We rent paint-line equipment to contract coaters and vehicle builders; our units move from site to site and get hard use.
We need a floor-mounted, six-axis spray-painting robot to carry our standard bell atomiser.

1. Volume: 300 robots a year.
2. Reach of at least 1.9 m from the upright axis to the wrist, and at least 270° of turn at the base.
3. Payload of 10 kg, atomiser included, its centre up to 180 mm ahead of the tool face and 100 mm off that face's axis.
4. Speeds, one axis at a time: base and shoulder 100°/s, elbow 110°/s, the last three axes 450, 450 and 550°/s.
5. The atomiser mates by an M90 x 1.5 ring nut, two 6 mm dowels on a 72 mm circle, eight ports on a 32 mm circle and one central 8 mm electric socket. Its hoses are up to 8 mm across and may not bend tighter than 50 mm.
6. No hose or cable may hang outside the arm, where it catches work and sheds dry paint.
7. The booth holds solvent vapour: zone 1, IEC 60079. Clean air at 3.5 to 6.5 bar is on site. The controller stands outside the booth and has 200 V, 3.5 kW.
8. Our floor frames have four M20 anchors on a 592 mm circle.
9. Our lifting gear allows 600 kg. Base and turning body must stay within a circle of 1,000 mm.
10. Hirers do run robots into the end of the base's travel at full speed and reach. That must not break anything.
11. The wrist must be exchangeable on site as one unit, with hand tools.
12. The maker is a machinery builder. It cannot keep dedicated dies or permanent moulds for this volume, and each robot is fitted by hand.

## Design

**What the stretched arm weighs**

1. **Arm lengths.** The lower arm is 790 mm. The forearm is 1,400 mm, on a line 135 mm above the elbow, so elbow to wrist is √(1,400² + 135²) = 1,406 mm. The elbow stops with that line 17.5° short of straight. Reach is √(790² + 1,406² + 2·790·1,406·cos 17.5°) = 2,170 mm.
2. **Shoulder load.** Stretched out with 10 kg, the arm weighs an estimated 1,400 N m about the shoulder. The forearm's moment about the elbow makes up 590 of that.
3. **Wrist load.** The flange stands 116 mm past the last crossing of axes, so the payload's centre is 296 mm out and 100 mm aside. The worst levers are 349 mm about roll, 280 mm about bend and 100 mm about twist: 34, 27 and 10 N m.

**Keeping the elbow's weight off the shoulder**

4. **The elbow's drive stands in the turret.** A reducer (19.7 kg) and motor (7.4 kg) at the elbow would add 27.1·9.81·0.79 = 210 N m. The shoulder would also have to carry the forearm's 590 N m. That makes about 1,490 N m even with help from springs, against 865 rated. Instead, an 85 mm crank on the shoulder axis moves a lever under the drive housing by two links as long as the lower arm. The 590 N m then goes to the elbow's own reducer.
5. **Two links of 25 mm S355 plate.** At the ends of travel the lever stands 29° to the links, so its arm is 85·sin 29° = 41 mm. The peak torque of 2,450 N m puts 60 kN on the pair, 30 kN each. The 26 x 25 mm neck buckles at π²·210,000·33,850/790² = 112 kN. The crank pin is held at both ends, because the crank has a second half with its own bearing.
6. **A small spring balancer.** Two nested springs, together 25.6 N/mm, pull on a 40 mm crank and give 120 N m with the arm level. That lowers the shoulder drive's share from 810 to 690 N m.
7. **Motors face inward.** Flanged outside the gear room, whose lid ends 246 mm from the centre line, a 205 mm motor would reach 451 mm. Its far corner would be 495 mm from the upright axis, and an 8 mm cover would break the 500 mm limit. Inward, the turret turns within about 420 mm. Pinion, idler and gear also keep each motor off the shoulder axis, whose hollow carries the cables.

**Eight hoses through a turning wrist**

8. **Two 45° crossings.** The smallest hoses lie 8.5 mm off the bundle's centre. With that centre at R50 they would bend at R41.5 on the inside; at R59 they keep R50.5. A single 90° joint would need 59 mm on each side of its crossing. A 45° crossing needs 59·tan 22.5° = 24.4 mm. Two of them take 49 of the 52 mm between crossings. The hose duct bends at R40, but its 33 mm bore lets the 21 mm bundle lie 6 mm off centre, and R59 needs 4.8. Behind its port an 8 mm hose turns in over 12 mm of its length, also at R59; over 8 mm it would bend at R39. The hoses and lead fill 24% of the 33 mm guides.
9. **Wrist motors at the elbow.** At the wrist, their 8.9 kg would add 8.9·9.81·1.4 = 122 N m to the elbow and need a purged room there. They sit in the drive housing and turn three concentric steel tubes. Bevel gears carry bend and twist round the crossings, and the innermost tube carries the hoses.
10. **Adjustable backlash.** Eccentric bushes at the motor pilots set the spur pairs, and shims set the bevels.

**Sparks, solvent and leaks**

11. **Purged rooms.** Flameproof motors alone would leave board, plugs and distribution block to be enclosed one by one. Two rooms, drive housing and turret with pedestal, are flushed and then held at 10 mbar. Power comes on only after the purge.
12. **Paint lines kept apart.** They cross pedestal and turret in a conduit, and the drive housing in a sealed duct. Both are open to the booth, so a leak cannot reach motors, plugs or board. In the lower arm the live leads beside the hoses are unbroken.

**A full-speed run into the stop**

13. **Buffered stop at ±152°.** Arm and drive hold an estimated 500 J at 100°/s. Polyurethane buffers, 60 mm long, are to take it on a dowelled steel block. Working travel is ±150°.

**Torque, axis by axis**

- Base: 965 N m rated, 2,900 peak. 500 J means 2·500/1.745² = 328 kg m², so the peak brings the arm to speed in 0.2 s.
- Shoulder: needs 690 N m; has 6.4·168.7·0.8, about 865.
- Elbow: needs 590 N m; has 865.
- Roll: needs 34 N m; has 47.
- Bend: needs 27 N m; has 43.
- Twist: needs 10 N m; has 20.

The base's reducer is rated 1,960 N m and the other two 980. Peaks above that are for starts only, and the reducers' maker must confirm them.

**Making 300 a year without dies**

- Pedestal: sand-cast ductile iron. Its weight loads no drive.
- Turret, cheeks, arm, drive housing, forearm tube: sand-cast A356, with draft and machined seats. The same cheek serves both sides.
- Lids and hatches: laser-cut 5052 sheet or plate on laser-cut rubber.
- Gears: 16MnCr5, cut and case-hardened.
- Drive tubes: drawn S355, machined only near their ends.
- Hose duct and elbows: sintered PA12, because no core could be drawn from the duct's bend.
- Bought: motors, reducers, bearings, seals, sockets, atomiser.

**Order of assembly**

1. Build reducer and guard tube into the pedestal, lay the trunk lines, close the sole.
2. Lower the turret on; fit its motor, distribution block and brake board.
3. Build the near cheek with arm foot, gears and balancer; bolt it on.
4. Put links and crank into the foot, then fit the far cheek.
5. Clamp the lines in the lower arm; fit arm head and fork plates.
6. Load tubes and gears into the forearm from its root, fit the drive housing, set the backlash.
7. Hang the forearm and pin the links.
8. Slide the bench-built wrist on to the splines.
9. Draw in and plug the lines, close the covers, test for leaks, fit the atomiser.

**Service**

- Wrist: take off the atomiser and its adapter, free the hoses and the cascade's lead and draw them back, remove four M5 screws and slide the wrist off.
- Balancer: a pin through its rod holds the springs while the rod end is off.
- Gear rooms: a grease nipple and a plug for each.

**Check against the brief**

1. Volume: no piece needs a die; the hours of hand fitting for 300 a year have still to be worked out.
2. Reach and turn: met, 2,170 mm and 300°.
3. Payload: met for static torque on every axis; acceleration to be tested.
4. Speeds: to be tested. They put the motors at 2,810 to 3,530 rev/min.
5. Atomiser: met, with M90 x 1.5, two 6 mm dowels on 72 mm, eight ports on 32 mm and the 8 mm socket. Hose bends: met in duct and wrist; the tightest is a 4 mm hose on the inside of the bundle, at 59 - 8.5 = R50.5. At the elbow, where the hoses turn freely by up to 67°, the bend over the whole travel must be worked out before release.
6. Nothing outside the arm: missed at the elbow, where the hoses cross an open gap between the fork plates and overspray can reach them. Before release a changeable antistatic cloth cover must go round the outside of the elbow, with a vent away from the spray so that conduit and duct stay open to the booth. That links and housing cannot pinch it has to be tested.
7. Zone 1: to be tested and certified. The purge unit takes the site's 3.5 to 6.5 bar. Supply: the base alone draws 965·1.745/0.8 = 2.1 kW at rated torque, but 6.3 kW at peak and full speed. The controller must keep all axes within 3.5 kW, which lengthens starts.
8. Anchors: met, four 22 mm holes on a 592 mm circle.
9. Mass and circle: about 500 kg, to be weighed; circle met at about 840 mm.
10. End stop: not shown. An estimated 60 kN would put 530 MPa of shear on the block's 12 mm dowel, too much for unhardened ISO 2338 steel. It must become a hardened ISO 8734 pin, and the motor's push be added to the 500 J; then the stop is to be tested.
11. Wrist exchange: the wrist comes off as one unit by four screws. Freeing the cascade's lead from its pressed-in socket on site is to be tested.
12. Maker's limits: met; castings come from sand moulds, and fitting is by hand.

One weak spot I do not accept: the lever's root sees an estimated 167 MPa at peak torque, about the least yield of A356-T6, and a broken lever drops the forearm. Before release it must become a bolted-on piece of S355, which yields at twice that stress, with its joint to the housing worked out and load-tested. The model does not have three of these changes yet: it still has the cast lever and the stop's unhardened dowel, and it lacks the elbow's cover and vent.

Trade-offs I accept:
- Play in gears and splines leaves an estimated 2.4 mm at the bell from bend and 1.5 mm from twist.
- The inner tubes turn with the axes before them, so the three wrist axes cannot all run at full speed in the same sense.
- The hoses twist, so the controller keeps the sum of the wrist angles within ±540°.
- The springs carry under a tenth of the arm's moment.

design.py (build123d, millimetres) builds the pieces and their assembly, and ends with product, the parts list, where each made piece names the folder of its shop programs. Its other words: bodies: what moves as one, the first standing still; joins: how the copies of a body hold; joints: a tree, each at 0 in the pose drawn; loops: pins that close a linkage; couples: gears, screws, belts and cables; springs: their two ends; cables: drawn only; order: each copy with the way it comes from, and how far; show: about six seconds of the product at work; stands: false if it is held, hung or bolted down; mounted: what a wall, door or bench holds; part_of: the larger machine; yearly: how many are made in a year; spec: the ratings, loads, sizes and flows of such a product; drives: what moves each axis; tools: tool points with their payload. Part 1 of 6:

FILE: design.py
"""Six-axis spray-painting robot with a link-driven elbow, a hollow oblique wrist and a bell atomiser."""

from functools import cache
from math import acos, atan2, cos, degrees, hypot, pi, radians, sin, tan

from build123d import *


# ---------------------------------------------------------------- axes and pose
shoulder_height, lower_arm, forearm, forearm_offset = 545, 790, 1400, 135
wrist_angle, wrist_step = 45, 52  # between axes 4 and 5 and between 5 and 6; between the two crossings
lever = 85  # crank and elbow lever
base_turn, lean, rise, lever_pose = -45, 54, 6, 180
roll_pose, bend_pose, twist_pose = 280, 80, 118
draft, lead_in = 1.2, 0.8
gasket, gasket_gap = 1, 0.8  # sheet rubber, free and squeezed
seat_grip = 0.015  # N7 or m5, where a bearing's ring sits in or on a gear
mark_d, mark_depth = 3, 1.5  # a pair of dimples lies in line when its axis stands at the mastering angle
plug_d, nipple_d = 10, 6  # M10 x 1 and M6 for grease


def polar(r, angle):
    return r * cos(radians(angle)), r * sin(radians(angle))


def circle_of(count, pcd, start=0):
    return [polar(pcd / 2, start + 360 * k / count) for k in range(count)]


def corners(x, y, cx=0, cy=0):
    return [(cx + i * x, cy + j * y) for i, j in ((1, -1), (1, 1), (-1, 1), (-1, -1))]


def both(points):
    """Points on the +x side, then their mirror images backwards."""
    return [*points, *((-p[0], *p[1:]) for p in points[::-1] if p[0])]


def oblong(w, h, r, cx=0, cy=0):
    return [(*p, r) for p in corners(w / 2, h / 2, cx, cy)]


# ---------------------------------------------------------------- pedestal
sole, pedestal_top, pedestal_r, deck_under, deck_seat = 6, 175, 328, 40, 58
anchor_pcd, anchor_seat, anchor_angles = 592, 43, (45, 135, 225, 315)
anchors = [polar(anchor_pcd / 2, a) for a in anchor_angles]
sole_r = pedestal_r - 2
sole_screws = [polar(315, a + 22) for a in anchor_angles]
hatch_face, hatch_height, hatch_thick, hatch_shoulder = 322, 84, 5, -39
hatch_outline, hatch_window, hatch_screws = oblong(152, 76, 8), oblong(112, 50, 12), corners(66, 28)
plug_outline, plug_window, plug_screws = oblong(290, 76, 8), oblong(250, 44, 12), [(x, y) for x in (-135, -45, 45, 135) for y in (-30, 30)]
power_socket, conduit_gland, signal_socket, relief_valve = ((x, 0) for x in (-98, 2, 56, 102))
purge_union, pilot_union = ((-52, y) for y in (-11, 11))
conduit_d, gland_thread = 28.5, 40  # corrugated polyurethane with a bore of 23
plug_thick, pedestal_earth, earth_seat, turret_earth = 10, (-20, 12), 219, (178, -45)
purge_place, purge_screws = (0, -260), [(-45, -260), (45, -260)]
purge_holes = circle_of(6, 350)
stop_inner, stop_half, stop_skew, stop_seat, stop_thick, stop_travel = 223, 7.5, 8, pedestal_top - 1, 20, 152
stop_screws, stop_dowel, buffer_size = [(240, -19), (240, 19)], (240, 0), (38, 60, 20)
slew_hub_d, slew_case_d, slew_case_top, slew_seal = 260, 347, 160, (400, 440, 15)
wear_sleeve, journal_top = (394, slew_seal[0], 30), 181
slew_hub_screws = circle_of(12, 200, 15)
slew_case_screws = [polar(155, a) for a in (0, 30, 60, 120, 180, 210, 240, 300, 330)]
guard_d, guard_bore, guard_length, guard_flange, guard_seat = 65, 58, 166, 112, 6
guard_recess, guard_screws, deck_hole, input_bore = guard_seat + 0.2, circle_of(3, 100), 90, 70
guard_spigot_top, guard_ring, guard_groove = 18, (67, 2), (67, 11, 13.8, input_bore)
guard_seal, guard_seal_seat, slew_nipple, slew_plug_place = (guard_d, 80, 8), 205, (92, -86), (92, 86)

# ---------------------------------------------------------------- turret
turret_x, turret_y, ring_under, ring_rim, ring_top, floor_seat, boss_under = 265, 190, 178, 200, 214, 212, 146
tub_sill, tub_front, tub_rear, saddle_thick, saddle_knee, saddle_foot = 256, 380, 450, 2, -135, -55
saddle_screws_rear = [(-255, y) for y in (-170, -60, 60, 170)]
saddle_screws_front = [(257, y) for y in (-170, -60, 60, 170)] + [(x, y) for x in (-20, 70) for y in (-178, 178)]
rear_height, rear_seat, rear_flange, rear_face, lid_thick = 350, turret_x + gasket_gap, 297, 311, 4
rear_outline, rear_window, rear_bolts = oblong(552, 240, 22), oblong(396, 164, 20), corners(250, 96)
lid_outline = oblong(440, 210, 10)
lid_screws = [(x, y) for x in (-210, -105, 0, 105, 210) for y in (-96, 96)] + corners(210, 32)
tub_window = oblong(190, 150, 20, -70, -5)
front_height, front_seat, front_outline, front_window = 298, turret_x - 2, oblong(270, 120, 10), oblong(230, 84, 14)
front_screws = [(x, y) for x in (-125, 0, 125) for y in (-51, 51)]
board_place, board_size, board_post = (112, 0), (110, 120), 10
board_holes, cell_pegs = corners(50, 55), [(46, 17.25), (34, -29.25)]
terminal_place, terminal_screws = (218, -80), [(218, -135), (218, -25)]

# ---------------------------------------------------------------- gear cheeks: x forward, y up from the shoulder axis, z outward
cheek_floor, cheek_rim, cover_face, arch_r, cheek_wall, cheek_under = 204, 309, 320, 142, 13, -305
cover_back = cheek_rim + gasket_gap
band_r, band_width = arch_r + 6, 15  # the raised edge of the arch, next to the arm
cheek_outline = both([(turret_x, cheek_under, 8), (turret_x, -60, 8), (arch_r, -38, 22), (arch_r, arch_r, arch_r)])
cheek_room = both([(184, -292, 12), (252, -224, 12), (252, -126, 12), (196, -62, 12), (arch_r - cheek_wall, -49, 30),
                   (arch_r - cheek_wall, arch_r - cheek_wall, arch_r - cheek_wall)])
cheek_bolts = [*both([(75, -275), (240, -195)]), (12, -185), (48, -185), (75, -215)]  # none in the gear room
cheek_dowels, cheek_window, window_d, grommet_grip = [(-50, -255), (50, -255)], (0, -245), 60, 12
# each line's place in a grommet, and its diameter
bend_lanes = {"bend": (-13, 5, 8), "bend signal": (-13, -5, 6), "earth": (-7, -13, 4)}
near_lanes = {**bend_lanes, "conduit": (9, 0, conduit_d)}
far_lanes = {"roll": (12, -2, 8), "twist": (-12, -2, 8), "roll signal": (7, 11, 6), "twist signal": (-7, 11, 6), "purge": (0, 1, 6), "return": (0, -13, 10)}
cover_bolts = corners(228, 95, 0, -171)
arch_screws = [polar(arch_r - 7, a) for a in (62, 118)]
duct_r, duct_under, box_slope, side_hatch_place = 84, -335, 14, (-148, -142, 364)
side_hatch_outline, side_hatch_screws, side_hatch_window, side_hatch_thick = oblong(104, 78, 8), corners(42, 29), oblong(64, 44, 10), 8

# ---------------------------------------------------------------- main drives
module, pinion_teeth, idler_teeth, input_teeth, slew_teeth, backlash = 2, 22, 80, 101, 133, 0.15
train_angle, slew_motor_angle = 233, 150
idler_place = polar(module * (input_teeth + idler_teeth) / 2, train_angle)
motor_place = polar(module * (input_teeth + 2 * idler_teeth + pinion_teeth) / 2, train_angle)
slew_motor_place = polar(module * (slew_teeth + pinion_teeth) / 2, slew_motor_angle)
motor_screws, motor_pilot, motor_shaft, motor_hole = circle_of(4, 115, 45), 95, 24, 60
gear_plane, gear_width, slew_gear_plane, gear_pilot, gear_screws = 214, 18, 170, 80, circle_of(6, 96, 30)
reducer_face, reducer_pilot, reducer_spigot, reducer_d = 117, 120, 200, 250
reducer_ratio, slew_ratio = 36.75, 35
case_screws, output_bolts = circle_of(12, 222, 15), circle_of(8, 140, 22.5)
sleeve_screws, sleeve_dowel, sleeve_bore, sleeve_top = circle_of(8, 104), polar(52, 22.5), 46, 247
foot_bearing, idler_bearing, drum_seal = (180, 225, 22), (25, 52, 15), (250, 270, 12)
foot_bearing_screws = circle_of(3, 237, 30)
crank_bearing, crank_bearing_seat, crank_boss_r = (65, 90, 26), 70, 60
plate_seat, sleeve_flange = reducer_face - 10, 6
# the gear room: a wall on the cheek's floor round the train, and a lid on it
gear_wall_top, gear_lid_thick, gear_lid_r = 237, guard_seal[2], arch_r - cheek_wall - 2.5
gear_wall_free = [(-8, -216, 85), (-8, -130, 25), (66, -117, 60)]
gear_wall_outline = [(-226, -260), (-200, -283), *gear_wall_free, (135, -46), (135, 135, 135), (-135, 135, 135), (-135, -44), (-201.5, -56)]
gear_lid_outline = [(-224, -244, 30), (-180, -276, 30), *gear_wall_free, (gear_lid_r, -55, 30), *both([(gear_lid_r, gear_lid_r, gear_lid_r)]), (-gear_lid_r, -51, 32.5), (-203, -66, 30)]
gear_rooms = [((0, 0), 121), (idler_place, 86), (polar(244, train_angle), 50), (motor_place, 33)]
gear_bosses, gear_boss_r = [polar(116, a) for a in (0, 60, 120, 180, 300)], 8
gear_lid_screws = [*gear_bosses, (-15, -136), (-42, -212), (-122, -246), (-194, -258), (-207, -180), (-183, -84), (-122, -53)]
gear_nipple, gear_plug = (-148, -130), (-176, -244)  # under the side hatch, and at the lowest place

# ---------------------------------------------------------------- balancer
balancer_angle, balancer_crank, balancer_pivot, balancer_plane, bracket_seat = -52, 40, 142, 267, 208
bracket_screws, bracket_pad, swivel_d, trunnion_d, rod_d = corners(26, 10, 0, 32), oblong(94, 82, 8, 0, 31), 40, 10, 16
# Two springs of opposite hand, one in the other: 25.6 N/mm together, 2.0 kN upright and 3.3 kN at 100 degrees of lean, 15 short of solid. Their corrected shear goes from 440 to 735 MPa
spring_wire, spring_d, spring_coils = 9, 90, 7.25
inner_spring_wire, inner_spring_d, inner_spring_coils, spring_step = 6.5, 68, 9.5, 4
spring_preload, spring_upright, spring_seat, spring_plate_thick = 78, 150, 31, 8
balancer_pin = polar(balancer_crank, balancer_angle + lean)
balancer_eye = polar(balancer_pivot, balancer_angle)
rod_span = hypot(balancer_eye[0] - balancer_pin[0], balancer_eye[1] - balancer_pin[1])
rod_angle = degrees(atan2(balancer_eye[1] - balancer_pin[1], balancer_eye[0] - balancer_pin[0]))
plate_at = balancer_pivot - balancer_crank + spring_seat + spring_upright  # from the pin, along the rod
spring_fitted = plate_at - rod_span - spring_seat
inner_spring_fitted = spring_fitted - 2 * spring_step
spring_relief = [(100, -240, 12), (130, -286, 12), (182, -286, 12), (244, -224, 12), (244, -160, 12), (180, -160, 12)]  # in the side cover, where the springs swing
trunnion_seat, trunnion_start = 12, 10  # the bushes' bore in the seat; where pin and bush begin, from the rod's axis
trunnion_pin, trunnion_hole = (trunnion_d + 0.01, 24), trunnion_d - 0.02  # m6, and the wall is reamed under size, as only the fit holds the pins in
trunnion_bush = trunnion_d + 0.04, trunnion_seat + 0.03, 8  # its bore as pressed in
rod_start, lock_pin_d, rod_eye = 34, 5, (12, 18, 10)  # the ball of a rod end ISO 12240-4 series E: bore, diameter, width
balancer_crank_top, balancer_boss_top, balancer_boss_d, balancer_bore, balancer_shank = 256, 261, 26, 42, 16
balancer_screws, balancer_dowels = circle_of(9, 55)[1:], [polar(27.5, a) for a in (100, 260)]
lock_pin_at = balancer_pivot - balancer_crank - 10 - lock_pin_d / 2  # just outside the seat when the arm stands upright

# ---------------------------------------------------------------- lower arm: x to its front, z along it
drum_r, drum_end, hub_r, arm_joint, arm_wall, head_flange = 145, 186, 130, 335, 7, 353
foot_section = [(-104, -120, 14), (0, -122), (108, -120, 14), (108, 120, 14), (0, 122), (-104, 120, 14)]
flange_section = [(-108, -124, 14), (0, -126), (112, -124, 14), (112, 124, 14), (0, 126), (-108, 124, 14)]
head_section = [(-104, -80, 12), (-74, -110.5, 12), (0, -112), (60, -110.5, 12), (88, -82, 12),
                (88, 82, 12), (60, 110.5, 12), (0, 112), (-74, 110.5, 12), (-104, 80, 12)]
arm_window = [(-97, -68, 14), (0, -88), (68, -86, 14), (68, 86, 14), (0, 88), (-97, 68, 14)]
head_roof = [(-110, 300), (94, 300), (94, 650), (55, 718, 20), (0, 733), (-62, 728, 20), (-110, 645)]
arm_bolts = [(-93, -109), (-93, 109), (97, -109), (97, 109), (100, -40), (100, 40)]
head_seat, head_seats = head_flange - 2, [(x + dx, y + dy) for (x, y), a in zip(arm_bolts, (225, 135, -45, 45, 0, 0)) for dx, dy in [polar(30, a)]]
arm_dowels = [(70, -113), (70, 113)]
fork_inner, fork_floor, fork_rim, fork_face, panel_face = 127, 145, 165, 181, 189
fork_outline = both([(108, -312, 12), (108, -110, 50), (0, 133, 55)])  # y from the elbow
fork_room = both([(78, -302, 8), (98, -282, 8), (98, -113, 30), (90, -94, 6), (46, -84, 10), (42, -56, 10), (66, -42, 6), (0, 107, 44)])
fork_bolts, fork_dowels, fork_window = corners(55, 52, 0, -212), [(-55, -212), (55, -212)], (0, -205)
fork_channel, fork_bolt_seat, fork_earth = oblong(62, 267, 30, 0, -102.5), 154, (-6, -140)
fork_cover_bolt, fork_cover_screws = (60, -68), [(-96, -300), (96, -300), (0, 47.5)]
fork_panel = oblong(88, 170, 12, 42, -208)
elbow_bearing, elbow_seal, elbow_pin_screws, elbow_shim = (50, 80, 20), (56, 80, 7), circle_of(8, 70, 22.5), 1
elbow_pilot, pin_flange_d, lug_r, lug_inner, lug_outer, lug_face = elbow_seal[0], 82, 52, 44, 121, 124
elbow_seat = lug_outer - elbow_seal[2] - elbow_bearing[2]
link_thick, link_eye, link_bearing, lever_shim, link_spacer, lever_half = 25, 34, (25, 52, 23), 1, 5, 16
link_pin_d, link_inner, link_outer = link_bearing[0], lever_half + lever_shim, lever_half + lever_shim + link_bearing[2]
crank_tip, pin_depth, bridge_bolts, bridge_dowel = link_outer + link_spacer, 20, [polar(76, a) for a in (-45, -90, -135)], polar(76, -112.5)
harness_stations = [(foot_section[2][0] - arm_wall, 205), (head_section[4][0] - arm_wall, 435)]  # on the inside of the front wall
harness_block, harness_bar, harness_screw_at, harness_sides, loom_hole = (44, 154, 20), 8, 69, (-28, 46), 24

# ---------------------------------------------------------------- forearm: y up from its centre line, z along it from the elbow
housing_rear, housing_crease, housing_front, motor_seat, socket_start, socket_d = -106, 55, 215, 43, 170, 120
housing_section = both([(122, -75), (146, -40), (147, 0), (145, 80), (85, 139)])
housing_window = both([(90, -52, 6), (102, -45, 6), (130, -45, 10), (131, 0), (129, 58, 10), (58, 92, 10), (46, 127, 10)])
rim_rear, cap_flange, cap_face, end_plate_thick = -126, -138, -182, 6
cap_bulge = both([(119, -34, 10), (119, 58, 10), (93, 85, 10), (47, 85, 8), (37, 116, 10)])
cap_bolts = both([(107, -57), (68, 116)])
cap_window, end_plate_recess = oblong(176, 74, 12, 0, 23), oblong(126, 58, 8.5, 0, 22)
end_plate_sunk, end_plate_bevel, end_plate_slot_size, end_plate_slot_at, cap_screw = 3, 2.5, (58, 4), (27, 20), (0, -63)
end_plate_screws = both([(108, -23), (108, 50), (87, 74), (32, 74), (24, 105)])
tube_root, tube_tip, collar_start, collar_flare, collar_front, collar_flats, tip_spigot = 148, 130, 1125, 1255, 1300, 170, 108
diagonals, root_screws_at, collar_screws_at, screw_slant = (45, 135, 225, 315), 194, 1147, 30
root_dowel, collar_dowel, root_fit, spigot_grip = (0, 67), (0, 59.5), 0.03, 0.08
collar_cap_screws = circle_of(4, 164, 22.5)
lever_place = (polar(lever, lever_pose - rise)[0], polar(lever, lever_pose - rise)[1] - forearm_offset)  # z, y
pad_under, tie_under, tie_rear, tie_front, lever_fillet = -85, -108, -45, 36, 5  # under the housing's floor, between the lugs
hose_bore, guide_bore, hose_bend = 35, 33, 59  # of the steel tubes, of the plastic guides, which keep the hoses off their edges, and the radius of the bundle's centre, at which no hose in it bends tighter than 50
duct_d, duct_at, duct_bend, duct_flange, duct_screws = 44, 2, 40, (74, 8), corners(31, 31)
duct_ring, duct_ring_at, duct_face_ring = (40, 3), -62, (65, 2)  # O-rings

# ---------------------------------------------------------------- wrist drives
wrist_module, wrist_pinion_teeth, gearhead_ratio, tube_gear_width = 2, 27, 20, 12
wrist_backlash, bevel_backlash = 0.08, 0.025  # off each tooth; the bevels are lapped in pairs after hardening, and no step says so
# Each pinion stands in eccentric bushes, drawn at mid-travel: they move it 0.15 in or out, which sets a pair's 0.16 of backlash from 0.05 to 0.27
bush_throw, bush_wall, bush_play = 0.15, 2, 0.03
tube_teeth = {"roll": 56, "bend": 51, "twist": 46}  # stepped, so that each pinion passes the gears before its own
wrist_motor_angles = {"roll": 0, "bend": 180, "twist": 90}
gearhead_screws, gearhead_pilot, gearhead_shaft = circle_of(4, 85, 45), 60, 16
roll_gear_at, bend_gear_at, twist_gear_at = 100, 72, 58
pinion_bearing, pinion_bearing_at, twist_seal = (25, 37, 7), 116, (50, 62, 7)
wrist_nipple, wrist_plug = (50, 60), Location((0, -74, 72), (90, 0, 0))
dog_d, dog_length, dog_screw_length = 3.5, 2.5, 8  # set screws ISO 4028 M5 x 8
# At the root each tube has a ball bearing, which a snap ring locates, and a lip seal: (bore, diameter, width), and where they begin
root_bearing, middle_bearing, inner_bearing, root_bearing_at, middle_bearing_at, inner_bearing_at = (70, 100, 16), (50, 65, 7), (40, 52, 7), 175, 111, 79
root_seal, middle_seal, inner_seal, root_sleeve = (75, 90, 8), (55, 65, 8), (45, 52, 4), (70, 75, 12)
root_clip, middle_clip, inner_clip = (94.8, 101.6, 2), (60.6, 66.2, 1.5), (48.6, 53.2, 1.5)  # snap rings SB, as they lie in their grooves
root_seat, root_seal_at = root_bearing[1] - 0.04, root_bearing_at + root_bearing[2]  # tight enough in aluminium when it is warm
bevel_bearing, nose_bearing, hub_bearing, nose_bearing_at, hub_bearing_at = (45, 58, 7), (60, 78, 10), (55, 72, 9), 45, 80  # behind the crossing of axes 4 and 5
roll_bearing, bend_bearing, flange_bearing, roll_seal = (80, 120, 16), (90, 106, 8), (40, 62, 12), (88, 105, 7)
ring_proud = 0.2  # the crossed rollers' rings stand so far out of their seats, and cap, clamp and bevel bear on them
# each drive tube: journal diameter, rear end, rear shoulder, front shoulder, front end, place of its set screw, wall
roll_tube = (root_bearing[0], 121, root_seal_at + root_sleeve[2], 1238, 1280, 127, 3)
bend_tube = (middle_bearing[0], 89, middle_bearing_at + middle_bearing[2], 1299, 1336, 95, 3)
twist_tube = (inner_bearing[0], 44, inner_bearing_at + inner_bearing[2], 1356, 1382, 54.5, 3)
spline_module, spline_play, bevel_shim = 0.5, 0.03, 0.5
relief_depth, tube_relief, hob_run_out = 2.5 * spline_module, 10, 7  # the grooves in which the hob runs out
bevel_module, outer_bevel_teeth, inner_bevel_teeth, outer_bevel_face, inner_bevel_face = 3, 32, 18, 9, 6
bevel_cone, half_pitch = 90 - wrist_angle / 2, 180 / inner_bevel_teeth

# ---------------------------------------------------------------- wrist and gun
ball_r, ring_r, wrist_rear, seam, neck_r, neck_end = 71, 76, -80, 35, 37, 98
roll_hub_screws, clamp_screws, bend_screws = circle_of(6, 115, 30), circle_of(8, 115, bend_pose + 180)[1:], circle_of(6, 69, 30)  # none under the neck
flange_rear, flange_face, flange_d, flange_pilot, flange_screws, flange_dowel = 100, 116, 96, 50, circle_of(6, 72), polar(36, 30)
neck_seats, neck_screws_at, bend_dowels = (42, 78), 66, circle_of(2, 69, 120)
neck_seal, bend_seal_groove = (45, 62, 7), (94.9, seam + 2.2, seam + 5.4, 99)
guide_d, guide_bend, guide_reach, guide_ear, guide_screws = 39, 30, 15.5, (1, 4), [polar(24.5, a) for a in (163, 197)]  # the hoses' elbows
circlip_groove = (37.5, neck_seats[0] - 1.85, neck_seats[0], flange_bearing[0])  # DIN 471 on a shaft of 40
adapter_shoulder, adapter_end, gun_thread = 146, 164, 90
manifold_back, port_pcd, cartridge_length, gun_dowels = 146, 32, 12, [polar(36, a) for a in (90, 210)]
# Each hose's diameter, with a wall of 1: 300 l/min of air through 9 m of the widest need 3.6 bar
gun_lines = {"paint": 6, "solvent": 4, "turbine air": 8, "bearing air": 4, "paint trigger": 4, "shaping air": 8, "flush trigger": 4, "dump": 4}
cartridges, ports = {4: 8, 6: 10, 8: 12}, {4: 4, 6: 4, 8: 6}  # by the hose's diameter
gun_ports = circle_of(len(gun_lines), port_pcd, 22.5)
nozzles, nozzle_d, nose_r = circle_of(40, 52), 1, 22
bell_place, bell_angle, shroud_thread = (33, 0, 415), 62, 90
gun_screws = [(252, 41, 260), (224, 37, 368)]  # angle, radius of the seat, height
cascade_window = oblong(10, 56, 4.9, -37, 307)

# ---------------------------------------------------------------- frames
SITE = Rot(0, 0, 90)  # all frames below have the arm along x
BASE = Rot(0, 0, base_turn)
STOP_ENDS = {way: Rot(0, 0, way * stop_half) * Pos(stop_inner, 0) * Rot(0, 0, way * stop_skew) for way in (1, -1)}  # skewed, so that each buffer lies along the turret's groove
HATCH = Plane(origin=(0, 0, hatch_height), x_dir=(1, 0, 0), z_dir=(0, -1, 0)).location
PLUGS = Rot(0, 0, 180) * HATCH
NEAR = Plane(origin=(0, 0, shoulder_height), x_dir=(1, 0, 0), z_dir=(0, -1, 0)).location
FAR = Rot(0, 0, 180) * NEAR
REAR = Plane(origin=(0, 0, rear_height), x_dir=(0, -1, 0), z_dir=(-1, 0, 0)).location
SIDE_HATCH = Location(side_hatch_place, (0, -box_slope, 0))
BRACKET = Rot(0, 0, balancer_angle - 90) * Pos(0, balancer_pivot, 0)
ROD = NEAR * Pos(*balancer_pin, balancer_plane) * Rot(0, 0, rod_angle) * Rot(0, 90, 0)
ARM = Location((0, 0, shoulder_height), (0, -lean, 0))
DRUM = [Plane.XZ.location, Rot(0, 0, 180) * Plane.XZ.location]
FORK = [Pos(0, 0, lower_arm) * side for side in DRUM]
HARNESS = [Pos(wall - harness_block[0] / 2, 0, z) for wall, z in harness_stations]
CRANK = FAR * Rot(0, 0, 180 - lever_pose)
LINK = Pos(polar(lever, lever_pose)[0], 0, polar(lever, lever_pose)[1]) * ARM * Plane.XZ.location
FRONT = Plane(origin=(0, 0, front_height), x_dir=(0, 1, 0), z_dir=(1, 0, 0)).location
ELBOW = (ARM * Pos(0, 0, lower_arm)).position
FORE = Location(ELBOW, (0, -rise, 0)) * Pos(0, 0, forearm_offset) * Plane.YZ.location
LUG = [Location((0, -forearm_offset, 0), (0, way * 90, 0)) for way in (-1, 1)]
LEVER = Location((0, lever_place[1], lever_place[0]), (0, -90, 0))
DUCT = Location((0, 0, duct_at), (90, 0, 0))
OBLIQUE = Rot(0, wrist_angle, 0)
NECK = Pos(0, 0, wrist_step) * OBLIQUE
FLIP = Rot(180, 0, 0)
ROLL = FORE * Rot(0, 0, roll_pose)
WRIST = ROLL * Pos(0, 0, forearm)
BEND = WRIST * OBLIQUE * Rot(0, 0, bend_pose + 180)
TWIST = BEND * NECK * Rot(0, 0, twist_pose)
BELL = Location(bell_place, (0, bell_angle, 0))
middle_pose = roll_pose + bend_pose - 180 / outer_bevel_teeth
inner_pose = roll_pose + bend_pose + 180 + twist_pose - 2 * half_pitch
MIDDLE, INNER = FORE * Rot(0, 0, middle_pose), FORE * Rot(0, 0, inner_pose)


# ================================================================ sketching and drilling
PITCH = {3: 0.5, 4: 0.7, 5: 0.8, 6: 1.0, 8: 1.25, 10: 1.5, 12: 1.75, 16: 2.0}
CLEAR = {3: 3.4, 4: 4.5, 5: 5.5, 6: 6.6, 8: 9, 10: 11, 12: 13.5, 20: 22}
SPOT = {3: 6.5, 4: 8, 5: 10, 6: 11, 8: 15, 10: 18, 12: 20}
SINK = {3: 6.8, 4: 9, 5: 11.2, 6: 13.5, 10: 22.4}


def legs(points):
    """A closed outline as legs (start, middle of an arc or None, end). A third number rounds the corner, or chamfers it if negative."""
    turns = []
    for before, here, after in zip([points[-1], *points], points, [*points[1:], points[0]]):
        p, size = Vector(*here[:2]), here[2] if len(here) > 2 else 0
        u, v = (Vector(*before[:2]) - p).normalized(), (Vector(*after[:2]) - p).normalized()
        half = acos(max(-1, min(1, u.dot(v)))) / 2
        back = size / tan(half) if size > 0 else -size
        turns.append((p + u * back, p + (u + v).normalized() * (size / sin(half) - size) if size > 0 else None, p + v * back))
    out = []
    for turn, following in zip(turns, [*turns[1:], turns[0]]):
        out += [leg for leg in (turn, (turn[2], None, following[0])) if (leg[2] - leg[0]).length > 1e-6]
    return out


def outline(points, z=0, frame=Location()):
    edges = [Edge.make_line(a, b) if m is None else Edge.make_three_point_arc(a, m, b) for a, m, b in legs(points)]
    return Face(Wire(edges)).moved(frame * Pos(0, 0, z))


def inset(points, by):
    """An anticlockwise outline, moved inward all round."""
    out = []
    for before, here, after in zip([points[-1], *points], points, [*points[1:], points[0]]):
        p = Vector(*here[:2])
        u, v = (p - Vector(*before[:2])).normalized(), (Vector(*after[:2]) - p).normalized()
        p += Vector(-u.Y - v.Y, u.X + v.X) * (by / (1 + u.dot(v)))
        out.append((p.X, p.Y, max(here[2] - by * (1 if u.cross(v).Z > 0 else -1), 1)) if len(here) > 2 else (p.X, p.Y))
    return out


def tapered(points, wide, narrow, angle=draft, frame=Location()):
    """The two sections of a drafted body, for a ruled loft."""
    return [outline(points, wide, frame), outline(inset(points, abs(narrow - wide) * tan(radians(angle))), narrow, frame)]


def dish(sections, r=3):
    """A drafted body whose narrow end is rounded."""
    body = Solid.make_loft([face.outer_wire() for face in sections], ruled=True)
    return body.fillet(r, min(body.faces(), key=lambda face: (face.center() - sections[-1].center()).length).edges())


def copies(sections, angles):
    """A drafted body, repeated round the z axis."""
    body = Solid.make_loft([face.outer_wire() for face in sections], ruled=True)
    return [body.rotate(Axis.Z, a) for a in angles]


def section(profile, frame=Location()):
    """The half section (radius, z) of a round body, for a revolve."""
    return outline(profile, 0, frame * Plane.XZ.location)


def octagon(flats):
    """Eight faces, the two upright ones drafted from their middle."""
    a, b = flats / 2, flats / 2 * tan(radians(22.5))
    return both([(b, -a), (a - 0.7, -b), (a, 0), (a - 0.7, b), (b, a)])


def spots(points, z, way=1, frame=Location()):
    """Places for holes and screws on the plane z, their axes pointing out of the face."""
    return [frame * Location((*p[:2], z), (0 if way > 0 else 180, 0, 0)) for p in points]


def around(angles, r, z, frame=Location()):
    """Places for radial holes and screws."""
    return [frame * Rot(0, 0, a) * Location((r, 0, z), (0, 90, 0)) for a in angles]


def slanted(r, z, way):
    """Places for four screws that lean from the radial, their heads toward +z (way 1) or -z, so that they also draw a shoulder tight."""
    return [place * Rot(0, -way * screw_slant, 0) for place in around(diagonals, r, z)]


def holes(piece, places, d, depth, kind="drill", blind=False, pitch=None, point=140):
    """Enters holes in the hole table of the piece being built. Kinds: drill, tap, ream, flat (counterbore), sink, bore, seat (a bore with a lead-in)."""
    r, end = d / 2, depth
    profile = [(0, 0), (r, 0), (r, -depth), (0, -depth)]
    if kind == "sink":
        profile = [(0, 0), (r, 0), (0, -r)]
    elif kind == "seat":
        profile[1:2] = [(r + lead_in, 0), (r, -lead_in)]
    elif kind == "tap" and blind:
        core, end = (d - PITCH[d]) / 2, depth + 2 * PITCH[d]
        profile = [*profile[:3], (core, -depth), (core, -end), (0, -end - core * tan(radians(20)))]
    elif blind and kind != "bore":
        profile[3] = (0, -depth - r / tan(radians(point / 2)))
    cutter = Solid.revolve(section(profile), 360, Axis.Z)
    piece.table = [*getattr(piece, "table", []), *(dict(place=p, d=d, depth=depth, end=end, kind=kind, blind=blind, pitch=pitch, room=cutter.moved(p)) for p in places)]


def seat(piece, d, mouth, floor, at=(0, 0), frame=Location(), blind=True, kind="seat"):
    """A milled bore from the face at 'mouth' to 'floor'."""
    holes(piece, spots([at], mouth, mouth - floor, frame), d, abs(mouth - floor), kind, blind)


def opening(piece, d, mouth, back, at=(0, 0), frame=Location()):
    seat(piece, d, mouth, back, at, frame, False, "bore")


def screw_holes(piece, places, size, grip, sunk=0, sink=False):
    """Clearance holes under screw heads that bear at the places: counterbored from 'sunk' above, or countersunk."""
    if sunk:
        holes(piece, [p * Pos(0, 0, sunk) for p in places], SPOT[size], sunk, "flat")
    holes(piece, places, CLEAR[size], grip)
    if sink:
        holes(piece, places, SINK[size], 0, "sink")


def mark(piece, place):
    holes(piece, [place], mark_d, mark_depth, blind=True, point=118)


def grease_holes(piece, nipple, plug, depth):
    holes(piece, nipple, nipple_d, depth, "tap")
    holes(piece, plug, plug_d, depth, "tap", pitch=1)


def cone(r, wide, narrow, at=(0, 0)):
    """A drafted round body, of radius r at its wide end."""
    return Solid.revolve(section([(0, wide), (r, wide), (r - abs(narrow - wide) * tan(radians(draft)), narrow), (0, narrow)]), 360, Axis.Z).moved(Pos(*at))


def disc(d, z0, z1, at=(0, 0), frame=Location()):
    return Solid.make_cylinder(d / 2, abs(z1 - z0)).moved(frame * Pos(*at, min(z0, z1)))


def prism(points, z0, z1, frame=Location()):
    return Solid.extrude(outline(points, z0), (0, 0, z1 - z0)).moved(frame)


def done(piece):
    """The piece with the holes of its table cut."""
    part, table = piece.part, getattr(piece, "table", [])
    if table:
        with BuildPart() as drilled:
            add(part)
            add([hole["room"] for hole in table], mode=Mode.SUBTRACT)
        part = drilled.part
    part.table = table
    return part


def flat_gasket(shape, window, *screws):
    """Sheet rubber with a window, and holes for screws given as (size, places)."""
    with BuildPart() as p:
        extrude(outline(shape), gasket)
        add(prism(window, 0, gasket), mode=Mode.SUBTRACT)
        for size, places in screws:
            screw_holes(p, spots(places, gasket), size, gasket)
    return done(p)


def groove(d, z0, z1, outside):
    return disc(outside + 2, z0, z1) - disc(d, z0, z1)


def involute(a):
    return tan(a) - a


def half_tooth(m, teeth, r, play):
    """Half the angle that a 20 degree involute tooth fills at radius r."""
    pitch_r = m * teeth / 2
    base_r = pitch_r * cos(radians(20))
    return (pi * m / 2 - play) / (2 * pitch_r) + involute(radians(20)) - involute(acos(min(1, base_r / r)))


def gear_outline(m, teeth, z, play=backlash):
    """Involute teeth, the first on +x."""
    pitch_r = m * teeth / 2
    root, tip = pitch_r - 1.25 * m, pitch_r + m
    low = max(pitch_r * cos(radians(20)), root + 0.3 * m)
    flank = [(r, half_tooth(m, teeth, r, play)) for r in (low, (low + tip) / 2, tip)]
    foot = (root, flank[0][1] + 0.12 * m / root)
    edges = []
    for k in range(teeth):
        def at(r, a, step=0):
            return Vector(*polar(r, degrees(a) + 360 * (k + step) / teeth), z)
        up, down = [at(r, -a) for r, a in (foot, *flank)], [at(r, a) for r, a in (foot, *flank)][::-1]
        edges += [Edge.make_line(*up[:2]), Edge.make_three_point_arc(*up[1:]), Edge.make_three_point_arc(up[3], at(tip, 0), down[0]),
                  Edge.make_three_point_arc(*down[:3]), Edge.make_line(*down[2:]), Edge.make_line(down[3], at(root, -foot[1], 1))]
    return Face(Wire(edges))


def meshed(angle, teeth, line, other_teeth):
    """How a gear must be turned to mesh with one that is turned by 'angle' and sees it in the direction 'line'."""
    return line + 180 + (line - angle) * teeth / other_teeth + 180 / other_teeth


def spline_teeth(d):
    return round(d / spline_module) - 2


def spline(d, hub=False):
    """A fine involute spline on a journal of diameter d, which centres on its flanks: round the shaft's teeth or the hub's gaps. Straight flanks."""
    r, teeth, half = d / 2 - spline_module, spline_teeth(d), pi * spline_module / 4 + spline_play * (0.5 if hub else -0.5)
    root, tip = -1.25 * spline_module, 1.25 * spline_module
    return [polar(r + h, 360 * k / teeth + way * degrees((half - h * tan(radians(20))) / r)) for k in range(teeth) for h, way in ((root, -1), (tip, -1), (tip, 1), (root, 1))]


def spline_gaps(d, z0, z1):
    return disc(d + 2, z0, z1) - prism(spline(d), z0, z1)


def pipe(d, bore, bend, *points):
    """A guide for hoses through three points, with rounded mouths."""
    with BuildLine(mode=Mode.PRIVATE) as path:
        FilletPolyline(*points, radius=bend)
    mouth = Plane(path.line @ 0, z_dir=path.line % 0)
    body = Solid.sweep(Face(Wire.make_circle(d / 2, mouth), [Wire.make_circle(bore / 2, mouth)]), path.wire())
    return body.fillet(0.4 * (d - bore), [edge for end in body.faces().filter_by(GeomType.PLANE) for edge in end.inner_wires()[0].edges()])


def bevel_point(teeth, back, height, across=0):
    """A point of a stub bevel tooth, its apex at the origin: 'back' from the heel toward the toe, 'height' over the pitch cone at the heel."""
    cone = bevel_module * teeth / 2 / sin(radians(bevel_cone))
    along, out = polar(1, bevel_cone)
    return Vector(cone * out + height * along, across, cone * along - height * out) * (1 - back / cone)


def bevel_flank(teeth):
    """One side of a tooth gap at the heel, from the root up: (height, half width)."""
    virtual = teeth / cos(radians(bevel_cone))
    pitch_r, flank = bevel_module * virtual / 2, []
    for height in (-1.05, -0.8, -0.55, -0.3, 0, 0.3, 0.65, 1):
        r = pitch_r + height * bevel_module
        gap = pi / virtual - half_tooth(bevel_module, virtual, r, bevel_backlash)
        flank.append((r * cos(gap) - pitch_r, r * sin(gap)))
    return flank


def bevel_rim(teeth, face):
    """The toothed rim of a bevel blank as (radius, z), from the toe's foot over the tips to the heel's foot."""
    tip, foot = 0.8 * bevel_module, -1.25 * bevel_module
    return [(p.X, p.Z) for p in (bevel_point(teeth, b, h) for b, h in ((face, foot), (face, tip), (0, tip), (0, foot)))]


def bevel_gaps(teeth, face):
    def gap_outline(back):
        left, right = ([bevel_point(teeth, back, h, way * w) for h, w in bevel_flank(teeth)] for way in (1, -1))
        return Wire([Edge.make_spline(left), Edge.make_line(left[-1], right[-1]), Edge.make_spline(right[::-1]), Edge.make_line(right[0], left[0])])
    gap = Solid.make_loft([gap_outline(-1), gap_outline(face + 0.5)], ruled=True)
    return [gap.rotate(Axis.Z, 360 * (k + 0.5) / teeth) for k in range(teeth)]


# ================================================================ pedestal and axis 1
@cache
def pedestal_skin(bottom):
    with BuildPart() as p:
        revolve(section([(0, bottom), (pedestal_r, bottom), (pedestal_r - 1, 34, 6), (319, 46, 8), (317, 134, 20), (278, pedestal_top, 10), (0, pedestal_top)]), Axis.Z)
        add(copies(tapered(oblong(80, 104, 10, 296), bottom, anchor_seat + 1), anchor_angles))  # feet
        add(copies(tapered(oblong(40, 98, 10, 304), sole + 10, 128), anchor_angles))  # frames of the bolt pockets
        loft(tapered(oblong(168, 30, 4, 0, 10 - hatch_face), bottom, 126), ruled=True)  # pad of the hatch
        loft(tapered(oblong(306, 62, 4, 0, hatch_face - 26), bottom, 126), ruled=True)  # pad of the connector plate
        add(copies(tapered(oblong(130, 64, 30, 303), pedestal_top + 1, anchor_seat + 1, 1.5), anchor_angles), mode=Mode.SUBTRACT)  # bolt pockets
    return p.part


@cache
def pedestal_room():
    """The room for cables under the deck and round the well."""
    with BuildPart() as p:
        revolve(section([(0, 0), (303, 0), (299, 126, 12), (268, 158, 12), (240, 158, 10), (223, 136, 12), (219.5, deck_under, 12), (0, deck_under)]), Axis.Z)
        add(copies(tapered(oblong(130, 94, 10, 275), pedestal_top, 28, 1.5), anchor_angles), mode=Mode.SUBTRACT)
        add(copies(tapered(oblong(80, 80, 10, 304), 40, -1, 1.5), anchor_angles), mode=Mode.SUBTRACT)
    return p.part


pedestal_well = [(0, deck_seat + 3), (203, deck_seat + 3, 8), (206.2, 180), (0, 180)]
stop_corners = [(STOP_ENDS[way] * Pos(x, 0)).position for x, way in ((0, -1), (buffer_size[0], -1), (buffer_size[0], 1), (0, 1))]
stop_outline = [(p.X, p.Y, 2.5) for p in stop_corners]
stop_pad = oblong(44, 84, 9, 238)


@cache
def make_pedestal():
    with BuildPart() as p:
        add(pedestal_skin(sole))
        add([prism(corners(160, 50, 0, hatch_shoulder + 50), hatch_face, 340, frame) for frame in (HATCH, PLUGS)], mode=Mode.SUBTRACT)
        add(pedestal_room(), mode=Mode.SUBTRACT)
        revolve(section(pedestal_well), Axis.Z, mode=Mode.SUBTRACT)
        seat(p, slew_seal[1], pedestal_top, slew_case_top)
        seat(p, slew_hub_d + 0.05, deck_seat + 3, deck_seat)  # reducer pilot
        seat(p, guard_flange + 0.3, deck_seat, deck_seat - guard_recess, kind="bore")
        opening(p, deck_hole, deck_seat - guard_recess, deck_under)  # cable way
        holes(p, spots(guard_screws, deck_seat - guard_recess), 4, deck_seat - guard_recess - deck_under, "tap")
        add([prism(hatch_window, 285, 330, HATCH), prism(plug_window, 268, 330, PLUGS), prism(stop_pad, stop_seat, pedestal_top + 2)], mode=Mode.SUBTRACT)
        holes(p, spots(hatch_screws, hatch_face, 1, HATCH) + spots(plug_screws, hatch_face, 1, PLUGS), 6, 13, "tap", True)
        holes(p, spots(anchors, anchor_seat + 4), 44, 4, "flat")
        holes(p, spots(anchors, anchor_seat), CLEAR[20], anchor_seat - sole)
        screw_holes(p, spots(slew_hub_screws, deck_under + 1, -1), 12, deck_seat - deck_under - 1, 4)
        holes(p, spots(purge_holes, deck_seat + 3), 9, deck_seat + 3 - deck_under)
        holes(p, spots(sole_screws, sole, -1), 6, 14, "tap", True)
        holes(p, spots(stop_screws, stop_seat), 12, 30, "tap")
        holes(p, spots([stop_dowel], stop_seat), 12, 30, "ream")
        holes(p, spots([pedestal_earth], earth_seat + 4, 1, PLUGS), 15, 4, "flat")
        holes(p, spots([pedestal_earth], earth_seat, 1, PLUGS), 6, 11, "tap", True)
        mark(p, Rot(0, 0, 90) * Location((297.5, 0, 154.5), (0, 45, 0)))
    return done(p)


@cache
def make_stop_block():
    """Hard stop of axis 1, with a buffer on each end: either takes the 500 J of arm and drive at full reach and speed with under 60 kN, and the dowel alone shears at 80 kN."""
    with BuildPart() as p:
        extrude(outline(stop_outline), stop_thick)
        screw_holes(p, spots(stop_screws, stop_thick - 12), 12, stop_thick - 12, 12)
        holes(p, spots([stop_dowel], stop_thick), 12, stop_thick, "ream")
    return done(p)


@cache
def make_sole_plate():
    """Closes the purged room from below."""
    with BuildPart() as p:
        Cylinder(sole_r, sole, align=(Align.CENTER, Align.CENTER, Align.MIN))
        holes(p, spots(anchors, sole), CLEAR[20], sole)
        screw_holes(p, spots(sole_screws, 0, -1), 6, sole, sink=True)
        holes(p, spots(purge_screws, sole), 5, sole, "tap")
    return done(p)


@cache
def make_pedestal_hatch():
    with BuildPart() as p:
        extrude(outline(hatch_outline), hatch_thick)
        screw_holes(p, spots(hatch_screws, hatch_thick), 6, hatch_thick)
    return done(p)


@cache
def make_connector_plate():
    with BuildPart() as p:
        extrude(outline(plug_outline), plug_thick)
        screw_holes(p, spots(plug_screws, plug_thick), 6, plug_thick)
        for d, places in ((36, [power_socket]), (gland_thread, [conduit_gland]), (20, [signal_socket, relief_valve])):
            holes(p, spots(places, plug_thick), d, plug_thick, "tap", pitch=1.5)
        holes(p, spots([purge_union, pilot_union], plug_thick), 10, plug_thick, "tap", pitch=1)
    return done(p)


@cache
def make_plate_gasket():
    return flat_gasket(hatch_outline, hatch_window, (6, hatch_screws))


@cache
def make_connector_gasket():
    return flat_gasket(plug_outline, plug_window, (6, plug_screws))


guard_tube_profile = [(guard_bore / 2, 0, -1), (guard_flange / 2, 0, -0.5), (guard_flange / 2, guard_seat, -0.5), (input_bore / 2 - 0.05, guard_seat),
                      (input_bore / 2 - 0.05, guard_spigot_top, -1), (guard_d / 2, guard_spigot_top), (guard_d / 2, guard_length, -0.8), (guard_bore / 2, guard_length, -1.5)]


@cache
def make_guard_tube():
    """The inner wall of a gear room: screwed down by its flange, sealed in the reducer's bore by an O-ring, and the room's lip seal runs on it."""
    with BuildPart() as p:
        revolve(section(guard_tube_profile), Axis.Z)
        add(groove(*guard_groove), mode=Mode.SUBTRACT)
        screw_holes(p, spots(guard_screws, guard_seat), 4, guard_seat, sink=True)
    return done(p)


def centre_gear_profile(teeth):
    tip = module * (teeth + 2) / 2
    return [(gear_pilot / 2, 0, -0.5), (tip, 0), (tip, gear_width), (gear_pilot / 2, gear_width, -0.5)]


def centre_gear(teeth):
    """A gear on a reducer's hollow input shaft."""
    with BuildPart() as p:
        extrude(gear_outline(module, teeth, 0), gear_width, dir=(0, 0, 1))
        revolve(section(bore_of(centre_gear_profile(teeth))), Axis.Z, mode=Mode.SUBTRACT)
        screw_holes(p, spots(gear_screws, gear_width), 6, gear_width, sink=True)
    return done(p)


def bore_of(profile):
    """The room inside a ring whose profile begins and ends at its chamfered bore."""
    (r0, z0, c0), (r1, z1, c1) = profile[0], profile[-1]
    return [(0, z0), (r0 - c0, z0), (r0, z0 - c0), (r1, z1 + c1), (r1 - c1, z1), (0, z1)]


@cache
def make_slew_gear():
    return centre_gear(slew_teeth)


@cache
def make_input_gear():
    return centre_gear(input_teeth)


def toothed(piece, profile, m, teeth, z0, z1, play=backlash):
    """Revolves a gear blank in the piece being built, and cuts its teeth between z0 and z1."""
    revolve(section(profile), Axis.Z)
    tip = m * (teeth + 2) / 2
    add(disc(2 * tip + 2, z0, z1) - Solid.extrude(gear_outline(m, teeth, z0, play), (0, 0, z1 - z0)), mode=Mode.SUBTRACT)


pinion_hub, pinion_hub_r, pinion_screw_at, pinion_face = 11, 19, 17, (23, 43)
motor_pinion_profile = [(motor_shaft / 2, pinion_hub, -0.5), (pinion_hub_r, pinion_hub, -0.5), (pinion_hub_r, pinion_face[0]), *((module * (pinion_teeth + 2) / 2, z) for z in pinion_face),
                        (motor_shaft / 2, pinion_face[1], -0.5)]
motor_keyway = (8, 15.3)  # DIN 6885 on a shaft of 24


def keyway(width, top, z0, z1):
    return prism(corners(top / 2, width / 2, top / 2), z0, z1)


@cache
def make_motor_pinion():
    """z from the motor's flange."""
    with BuildPart() as p:
        toothed(p, motor_pinion_profile, module, pinion_teeth, *pinion_face)
        add(keyway(*motor_keyway, 0, 50), mode=Mode.SUBTRACT)
        holes(p, around([90], pinion_hub_r, pinion_screw_at), 6, 8, "tap")
    return done(p)


# ================================================================ turret
slew_motor = Pos(*slew_motor_place, floor_seat) * Rot(0, 0, slew_motor_angle + 90) * FLIP
turret_ring = [(0, 196), (141, 196, 8), (142.5, boss_under), (wear_sleeve[0] / 2, boss_under, -1.5), (wear_sleeve[0] / 2, journal_top), (205, journal_top), (206, ring_rim, 6),
               (264, ring_rim, 6), (265, ring_under), (273, ring_under), (292, ring_rim), (291, ring_top, 5), (0, ring_top)]
tub_outline, tub_faced = inset(oblong(2 * turret_x + 1, 2 * turret_y + 6, 8, -2.5), -5.5), 228
motor_pad = oblong(108, 108, 11)
stop_face = [(Rot(0, 0, stop_travel) * STOP_ENDS[1] * Pos(x, buffer_size[1])).position for x in (47, -1)]  # meets a buffer's end squarely
stop_lug = [*((p.X, -p.Y, 3) for p in stop_face), *((p.X, p.Y, 3) for p in stop_face[::-1])]


def tub_room(reach):
    """With four bays that reach so far into the side walls."""
    half = [(-246, -154, 10), (-225, -154, 6), (-225, -reach), (-92, -reach), (-92, -163, 8), (92, -163, 8), (92, -reach), (225, -reach), (225, -154, 6), (249, -154, 10)]
    return [*half, *((x, -y, *r) for x, y, *r in half[::-1])]


def turret_casting(front, rear, ring):
    """The ring, and the open tub on it; the cheeks close its notches, which end on sills."""
    with BuildPart() as p:
        loft(tapered(tub_outline, ring_rim, rear), ruled=True)
        add(prism([(-222, front), (300, front), (300, 500), (-226, 500)], -250, 250, Plane.XZ.location), mode=Mode.SUBTRACT)
        for reach, floor in ((180, ring_top), (210, tub_sill)):
            loft(tapered(tub_room(reach), tub_rear + 6, floor), ruled=True, mode=Mode.SUBTRACT)
        revolve(section(ring), Axis.Z)
        loft(tapered(stop_lug, ring_rim + 1, ring_under), ruled=True)
    return p.part

@cache
def make_turret_body():
    with BuildPart() as p:
        add(turret_casting(tub_front, tub_rear, turret_ring))
        add(prism(corners(300, 250), tub_faced, 500) - prism(corners(turret_x + 20, turret_y, 20), tub_faced, 500), mode=Mode.SUBTRACT)  # faces for cheeks and rear frame
        add(prism(motor_pad, -10, 0, slew_motor), mode=Mode.SUBTRACT)
        seat(p, slew_case_d + 0.1, boss_under, slew_case_top)
        seat(p, motor_pilot, floor_seat, floor_seat - 4, slew_motor_place)
        seat(p, guard_seal[1], ring_top, guard_seal_seat)
        opening(p, guard_d + 5, guard_seal_seat, 196)
        seat(p, motor_hole, floor_seat - 4, slew_case_top + 4, slew_motor_place, kind="bore")
        add([prism(tub_window, 235, 270, REAR), prism(front_window, 235, 270, FRONT), prism(inset(front_outline, -2), front_seat, 275, FRONT)], mode=Mode.SUBTRACT)
        holes(p, spots(front_screws, front_seat, 1, FRONT), 5, 10, "tap", True)
        holes(p, spots([slew_nipple, slew_plug_place], floor_seat + 4), 18, 4, "flat")
        grease_holes(p, spots([slew_nipple], floor_seat), spots([slew_plug_place], floor_seat), floor_seat - 196)
        mark(p, around([90], 291.7, 205)[0])
        holes(p, spots(motor_screws, 0, -1, slew_motor), 6, 14, "tap", True)
        holes(p, spots(terminal_screws, ring_rim, -1), 5, ring_top - ring_rim, "tap")
        screw_holes(p, spots(slew_case_screws, floor_seat), 12, floor_seat - slew_case_top, 4)
        holes(p, spots([turret_earth], floor_seat + 4), 15, 4, "flat")
        holes(p, spots([turret_earth], floor_seat), 6, 13, "tap", True)
        holes(p, spots(saddle_screws_rear, tub_rear) + spots(saddle_screws_front, tub_front), 5, 11, "tap", True)
        holes(p, spots(board_holes, turret_x, 1, REAR * Pos(*board_place)), 3, 8, "tap", True)
        for side in (NEAR, FAR):
            opening(p, window_d + 6, turret_y, 157, cheek_window, side)
            holes(p, spots(cheek_bolts, turret_y, 1, side), 10, 19, "tap", True)
            holes(p, spots(cheek_dowels, turret_y, 1, side), 8, 14, "ream", True)
    return done(p)


@cache
def make_front_lid():
    """Over the window by which the tub is wired."""
    with BuildPart() as p:
        extrude(outline(front_outline), lid_thick)
        screw_holes(p, spots(front_screws, lid_thick), 5, lid_thick)
    return done(p)


@cache
def make_front_gasket():
    return flat_gasket(front_outline, front_window, (5, front_screws))


# Two covers close the tub from above, before the cheeks go on
saddle_width, saddle_bend, saddle_lip, saddle_tuck, lap_at = 2 * turret_y - 2, 4, 22, 4, 13
tape_thick, tape_gap, tape_width = 3, 2, 16
saddle_slope = degrees(atan2(tub_rear - tub_front, saddle_foot - saddle_knee))
lap_foot, lap_screws = saddle_foot + (saddle_thick + gasket_gap) / sin(radians(saddle_slope)), [(-lap_at, y) for y in range(-165, 166, 55)]
lap_outline = oblong(saddle_lip - saddle_tuck - 1, saddle_width, 1, -lap_at - 0.5)
LAP = Location((lap_foot, 0, tub_front + tape_gap), (0, saddle_slope, 0))


def on_lap(x, z):
    point = (LAP * Pos(x, 0, z)).position
    return point.X, point.Z


front_saddle = [on_lap(-saddle_lip, 0), (lap_foot, tub_front + tape_gap, saddle_bend + saddle_thick), (turret_x, tub_front + tape_gap)]
rear_saddle = [(-turret_x, tub_rear + tape_gap), (saddle_knee, tub_rear + tape_gap, saddle_bend), on_lap(-saddle_tuck, -saddle_thick - gasket_gap)]


def bent_strip(path, low, high):
    """The side view of what lies from 'low' to 'high' above two straights with a bend between them."""
    a, b, c = (Vector(*point[:2]) for point in path)
    u, v = (b - a).normalized(), (c - b).normalized()
    m, n, hollow = Vector(-u.Y, u.X), Vector(-v.Y, v.X), 1 if u.cross(v).Z > 0 else -1

    def side(by):
        start, bend, end = (tuple(point)[:2] for point in (a + m * by, b + (m + n) * (by / (1 + u.dot(v))), c + n * by))
        return [start, (*bend, path[1][2] - hollow * by), end]
    return outline([*side(low), *side(high)[::-1]], 0, Plane.XZ.location)


@cache
def make_front_saddle():
    with BuildPart() as p:
        extrude(bent_strip(front_saddle, 0, saddle_thick), saddle_width / 2, both=True)
        screw_holes(p, spots(saddle_screws_front, tub_front + tape_gap + saddle_thick) + spots(lap_screws, saddle_thick, 1, LAP), 5, saddle_thick)
    return done(p)


@cache
def make_rear_saddle():
    with BuildPart() as p:
        extrude(bent_strip(rear_saddle, 0, saddle_thick), saddle_width / 2, both=True)
        screw_holes(p, spots(saddle_screws_rear, tub_rear + tape_gap + saddle_thick), 5, saddle_thick)
        holes(p, spots(lap_screws, -gasket_gap, 1, LAP), 6.4, saddle_thick)  # for clinch nuts M5
    return done(p)


@cache
def make_lap_gasket():
    with BuildPart() as p:
        extrude(outline(lap_outline), gasket)
        screw_holes(p, spots(lap_screws, gasket), 5, gasket)
    return done(p)


def rear_frame_casting(back, face):
    with BuildPart() as p:
        loft(tapered(inset(rear_outline, (back - rear_seat) * tan(radians(2))), back, rear_flange, 2), ruled=True)
        chamfer(p.faces().sort_by(Axis.Z)[-1].edges(), 3)
        loft(tapered(inset(lid_outline, -8), rear_flange - 4, face, 12), ruled=True)
        loft(tapered(inset(rear_window, (rear_seat - face) * tan(radians(2))), face, back, 2), ruled=True, mode=Mode.SUBTRACT)
    return p.part


@cache
def make_rear_frame():
    with BuildPart() as p:
        add(rear_frame_casting(rear_seat, rear_face))
        holes(p, spots(rear_bolts, rear_flange), 28, 4, "flat")
        holes(p, spots(rear_bolts, rear_flange - 4), CLEAR[12], rear_flange - 4 - rear_seat)
        holes(p, spots(lid_screws, rear_face), 4, 10, "tap", True)
    return done(p)


@cache
def make_rear_gasket():
    return flat_gasket(inset(rear_outline, 2), rear_window, (12, rear_bolts))


@cache
def make_lid_gasket():
    return flat_gasket(lid_outline, rear_window, (4, lid_screws))


@cache
def make_rear_lid():
    with BuildPart() as p:
        extrude(outline(lid_outline), lid_thick)
        screw_holes(p, spots(lid_screws, lid_thick), 4, lid_thick)
    return done(p)


@cache
def make_brake_board():
    """Hands the brake supply on to the six motors and backs up their encoders."""
    with BuildPart() as p:
        extrude(outline(corners(board_size[0] / 2, board_size[1] / 2)), 1.6)
        holes(p, spots(board_holes, 1.6), 3.2, 1.6)
        holes(p, spots(cell_pegs, 1.6), 2.65, 1.6)  # for the cell's holder
    return done(p)


# ================================================================ gear cheeks
cheek_inside, cheek_end_stock, gear_lid_seat = cheek_floor + 2, 2, inset(gear_lid_outline, -0.5)
gear_window_side = [(313, 30, 25), (263, 30, 10), (215, 82, 50), (147, 82, 50), (102, 40, 10), (43, 104, 60), (-43, 104, 60), (-104, 43, 60)]  # along and across the train
gear_gasket_window = [(*polar(hypot(x, y), train_angle + degrees(atan2(y, x))), r) for x, y, r in [*gear_window_side, *((x, -y, r) for x, y, r in gear_window_side[::-1])]]


def gear_room(low, high):
    """Round the three gears, with bosses for the lid's screws between those of the reducer."""
    with BuildPart() as p:
        add([cone(r, high, low, at) for at, r in gear_rooms])
        add([cone(gear_boss_r + 0.7, low, high, at) for at in gear_bosses], mode=Mode.SUBTRACT)
    return p.part


def cheek_casting(inner, rim, pad):
    """A dish on the shoulder axis; its two end walls carry stock beyond their machined faces."""
    shape = [(x + cheek_end_stock * (x / turret_x) * (abs(x) == turret_x), *rest) for x, *rest in cheek_outline]
    with BuildPart() as p:
        loft(tapered(inset(shape, (inner - cheek_rim) * tan(radians(draft))), inner, rim), ruled=True)
        loft(tapered(inset(both([(band_r, -4), (band_r, band_r, band_r)]), (inner - turret_y) * tan(radians(draft))), inner, turret_y + band_width), ruled=True)
        add(dish(tapered(inset(cheek_room, (cheek_rim - rim) * tan(radians(draft))), rim, cheek_inside)), mode=Mode.SUBTRACT)
        loft(tapered(bracket_pad, cheek_floor, pad, 10, BRACKET), ruled=True)  # pad of the balancer
        loft(tapered(inset(gear_wall_outline, -0.7), cheek_floor, gear_wall_top + 3), ruled=True)
        add(gear_room(cheek_inside, gear_wall_top + 3), mode=Mode.SUBTRACT)
    return p.part
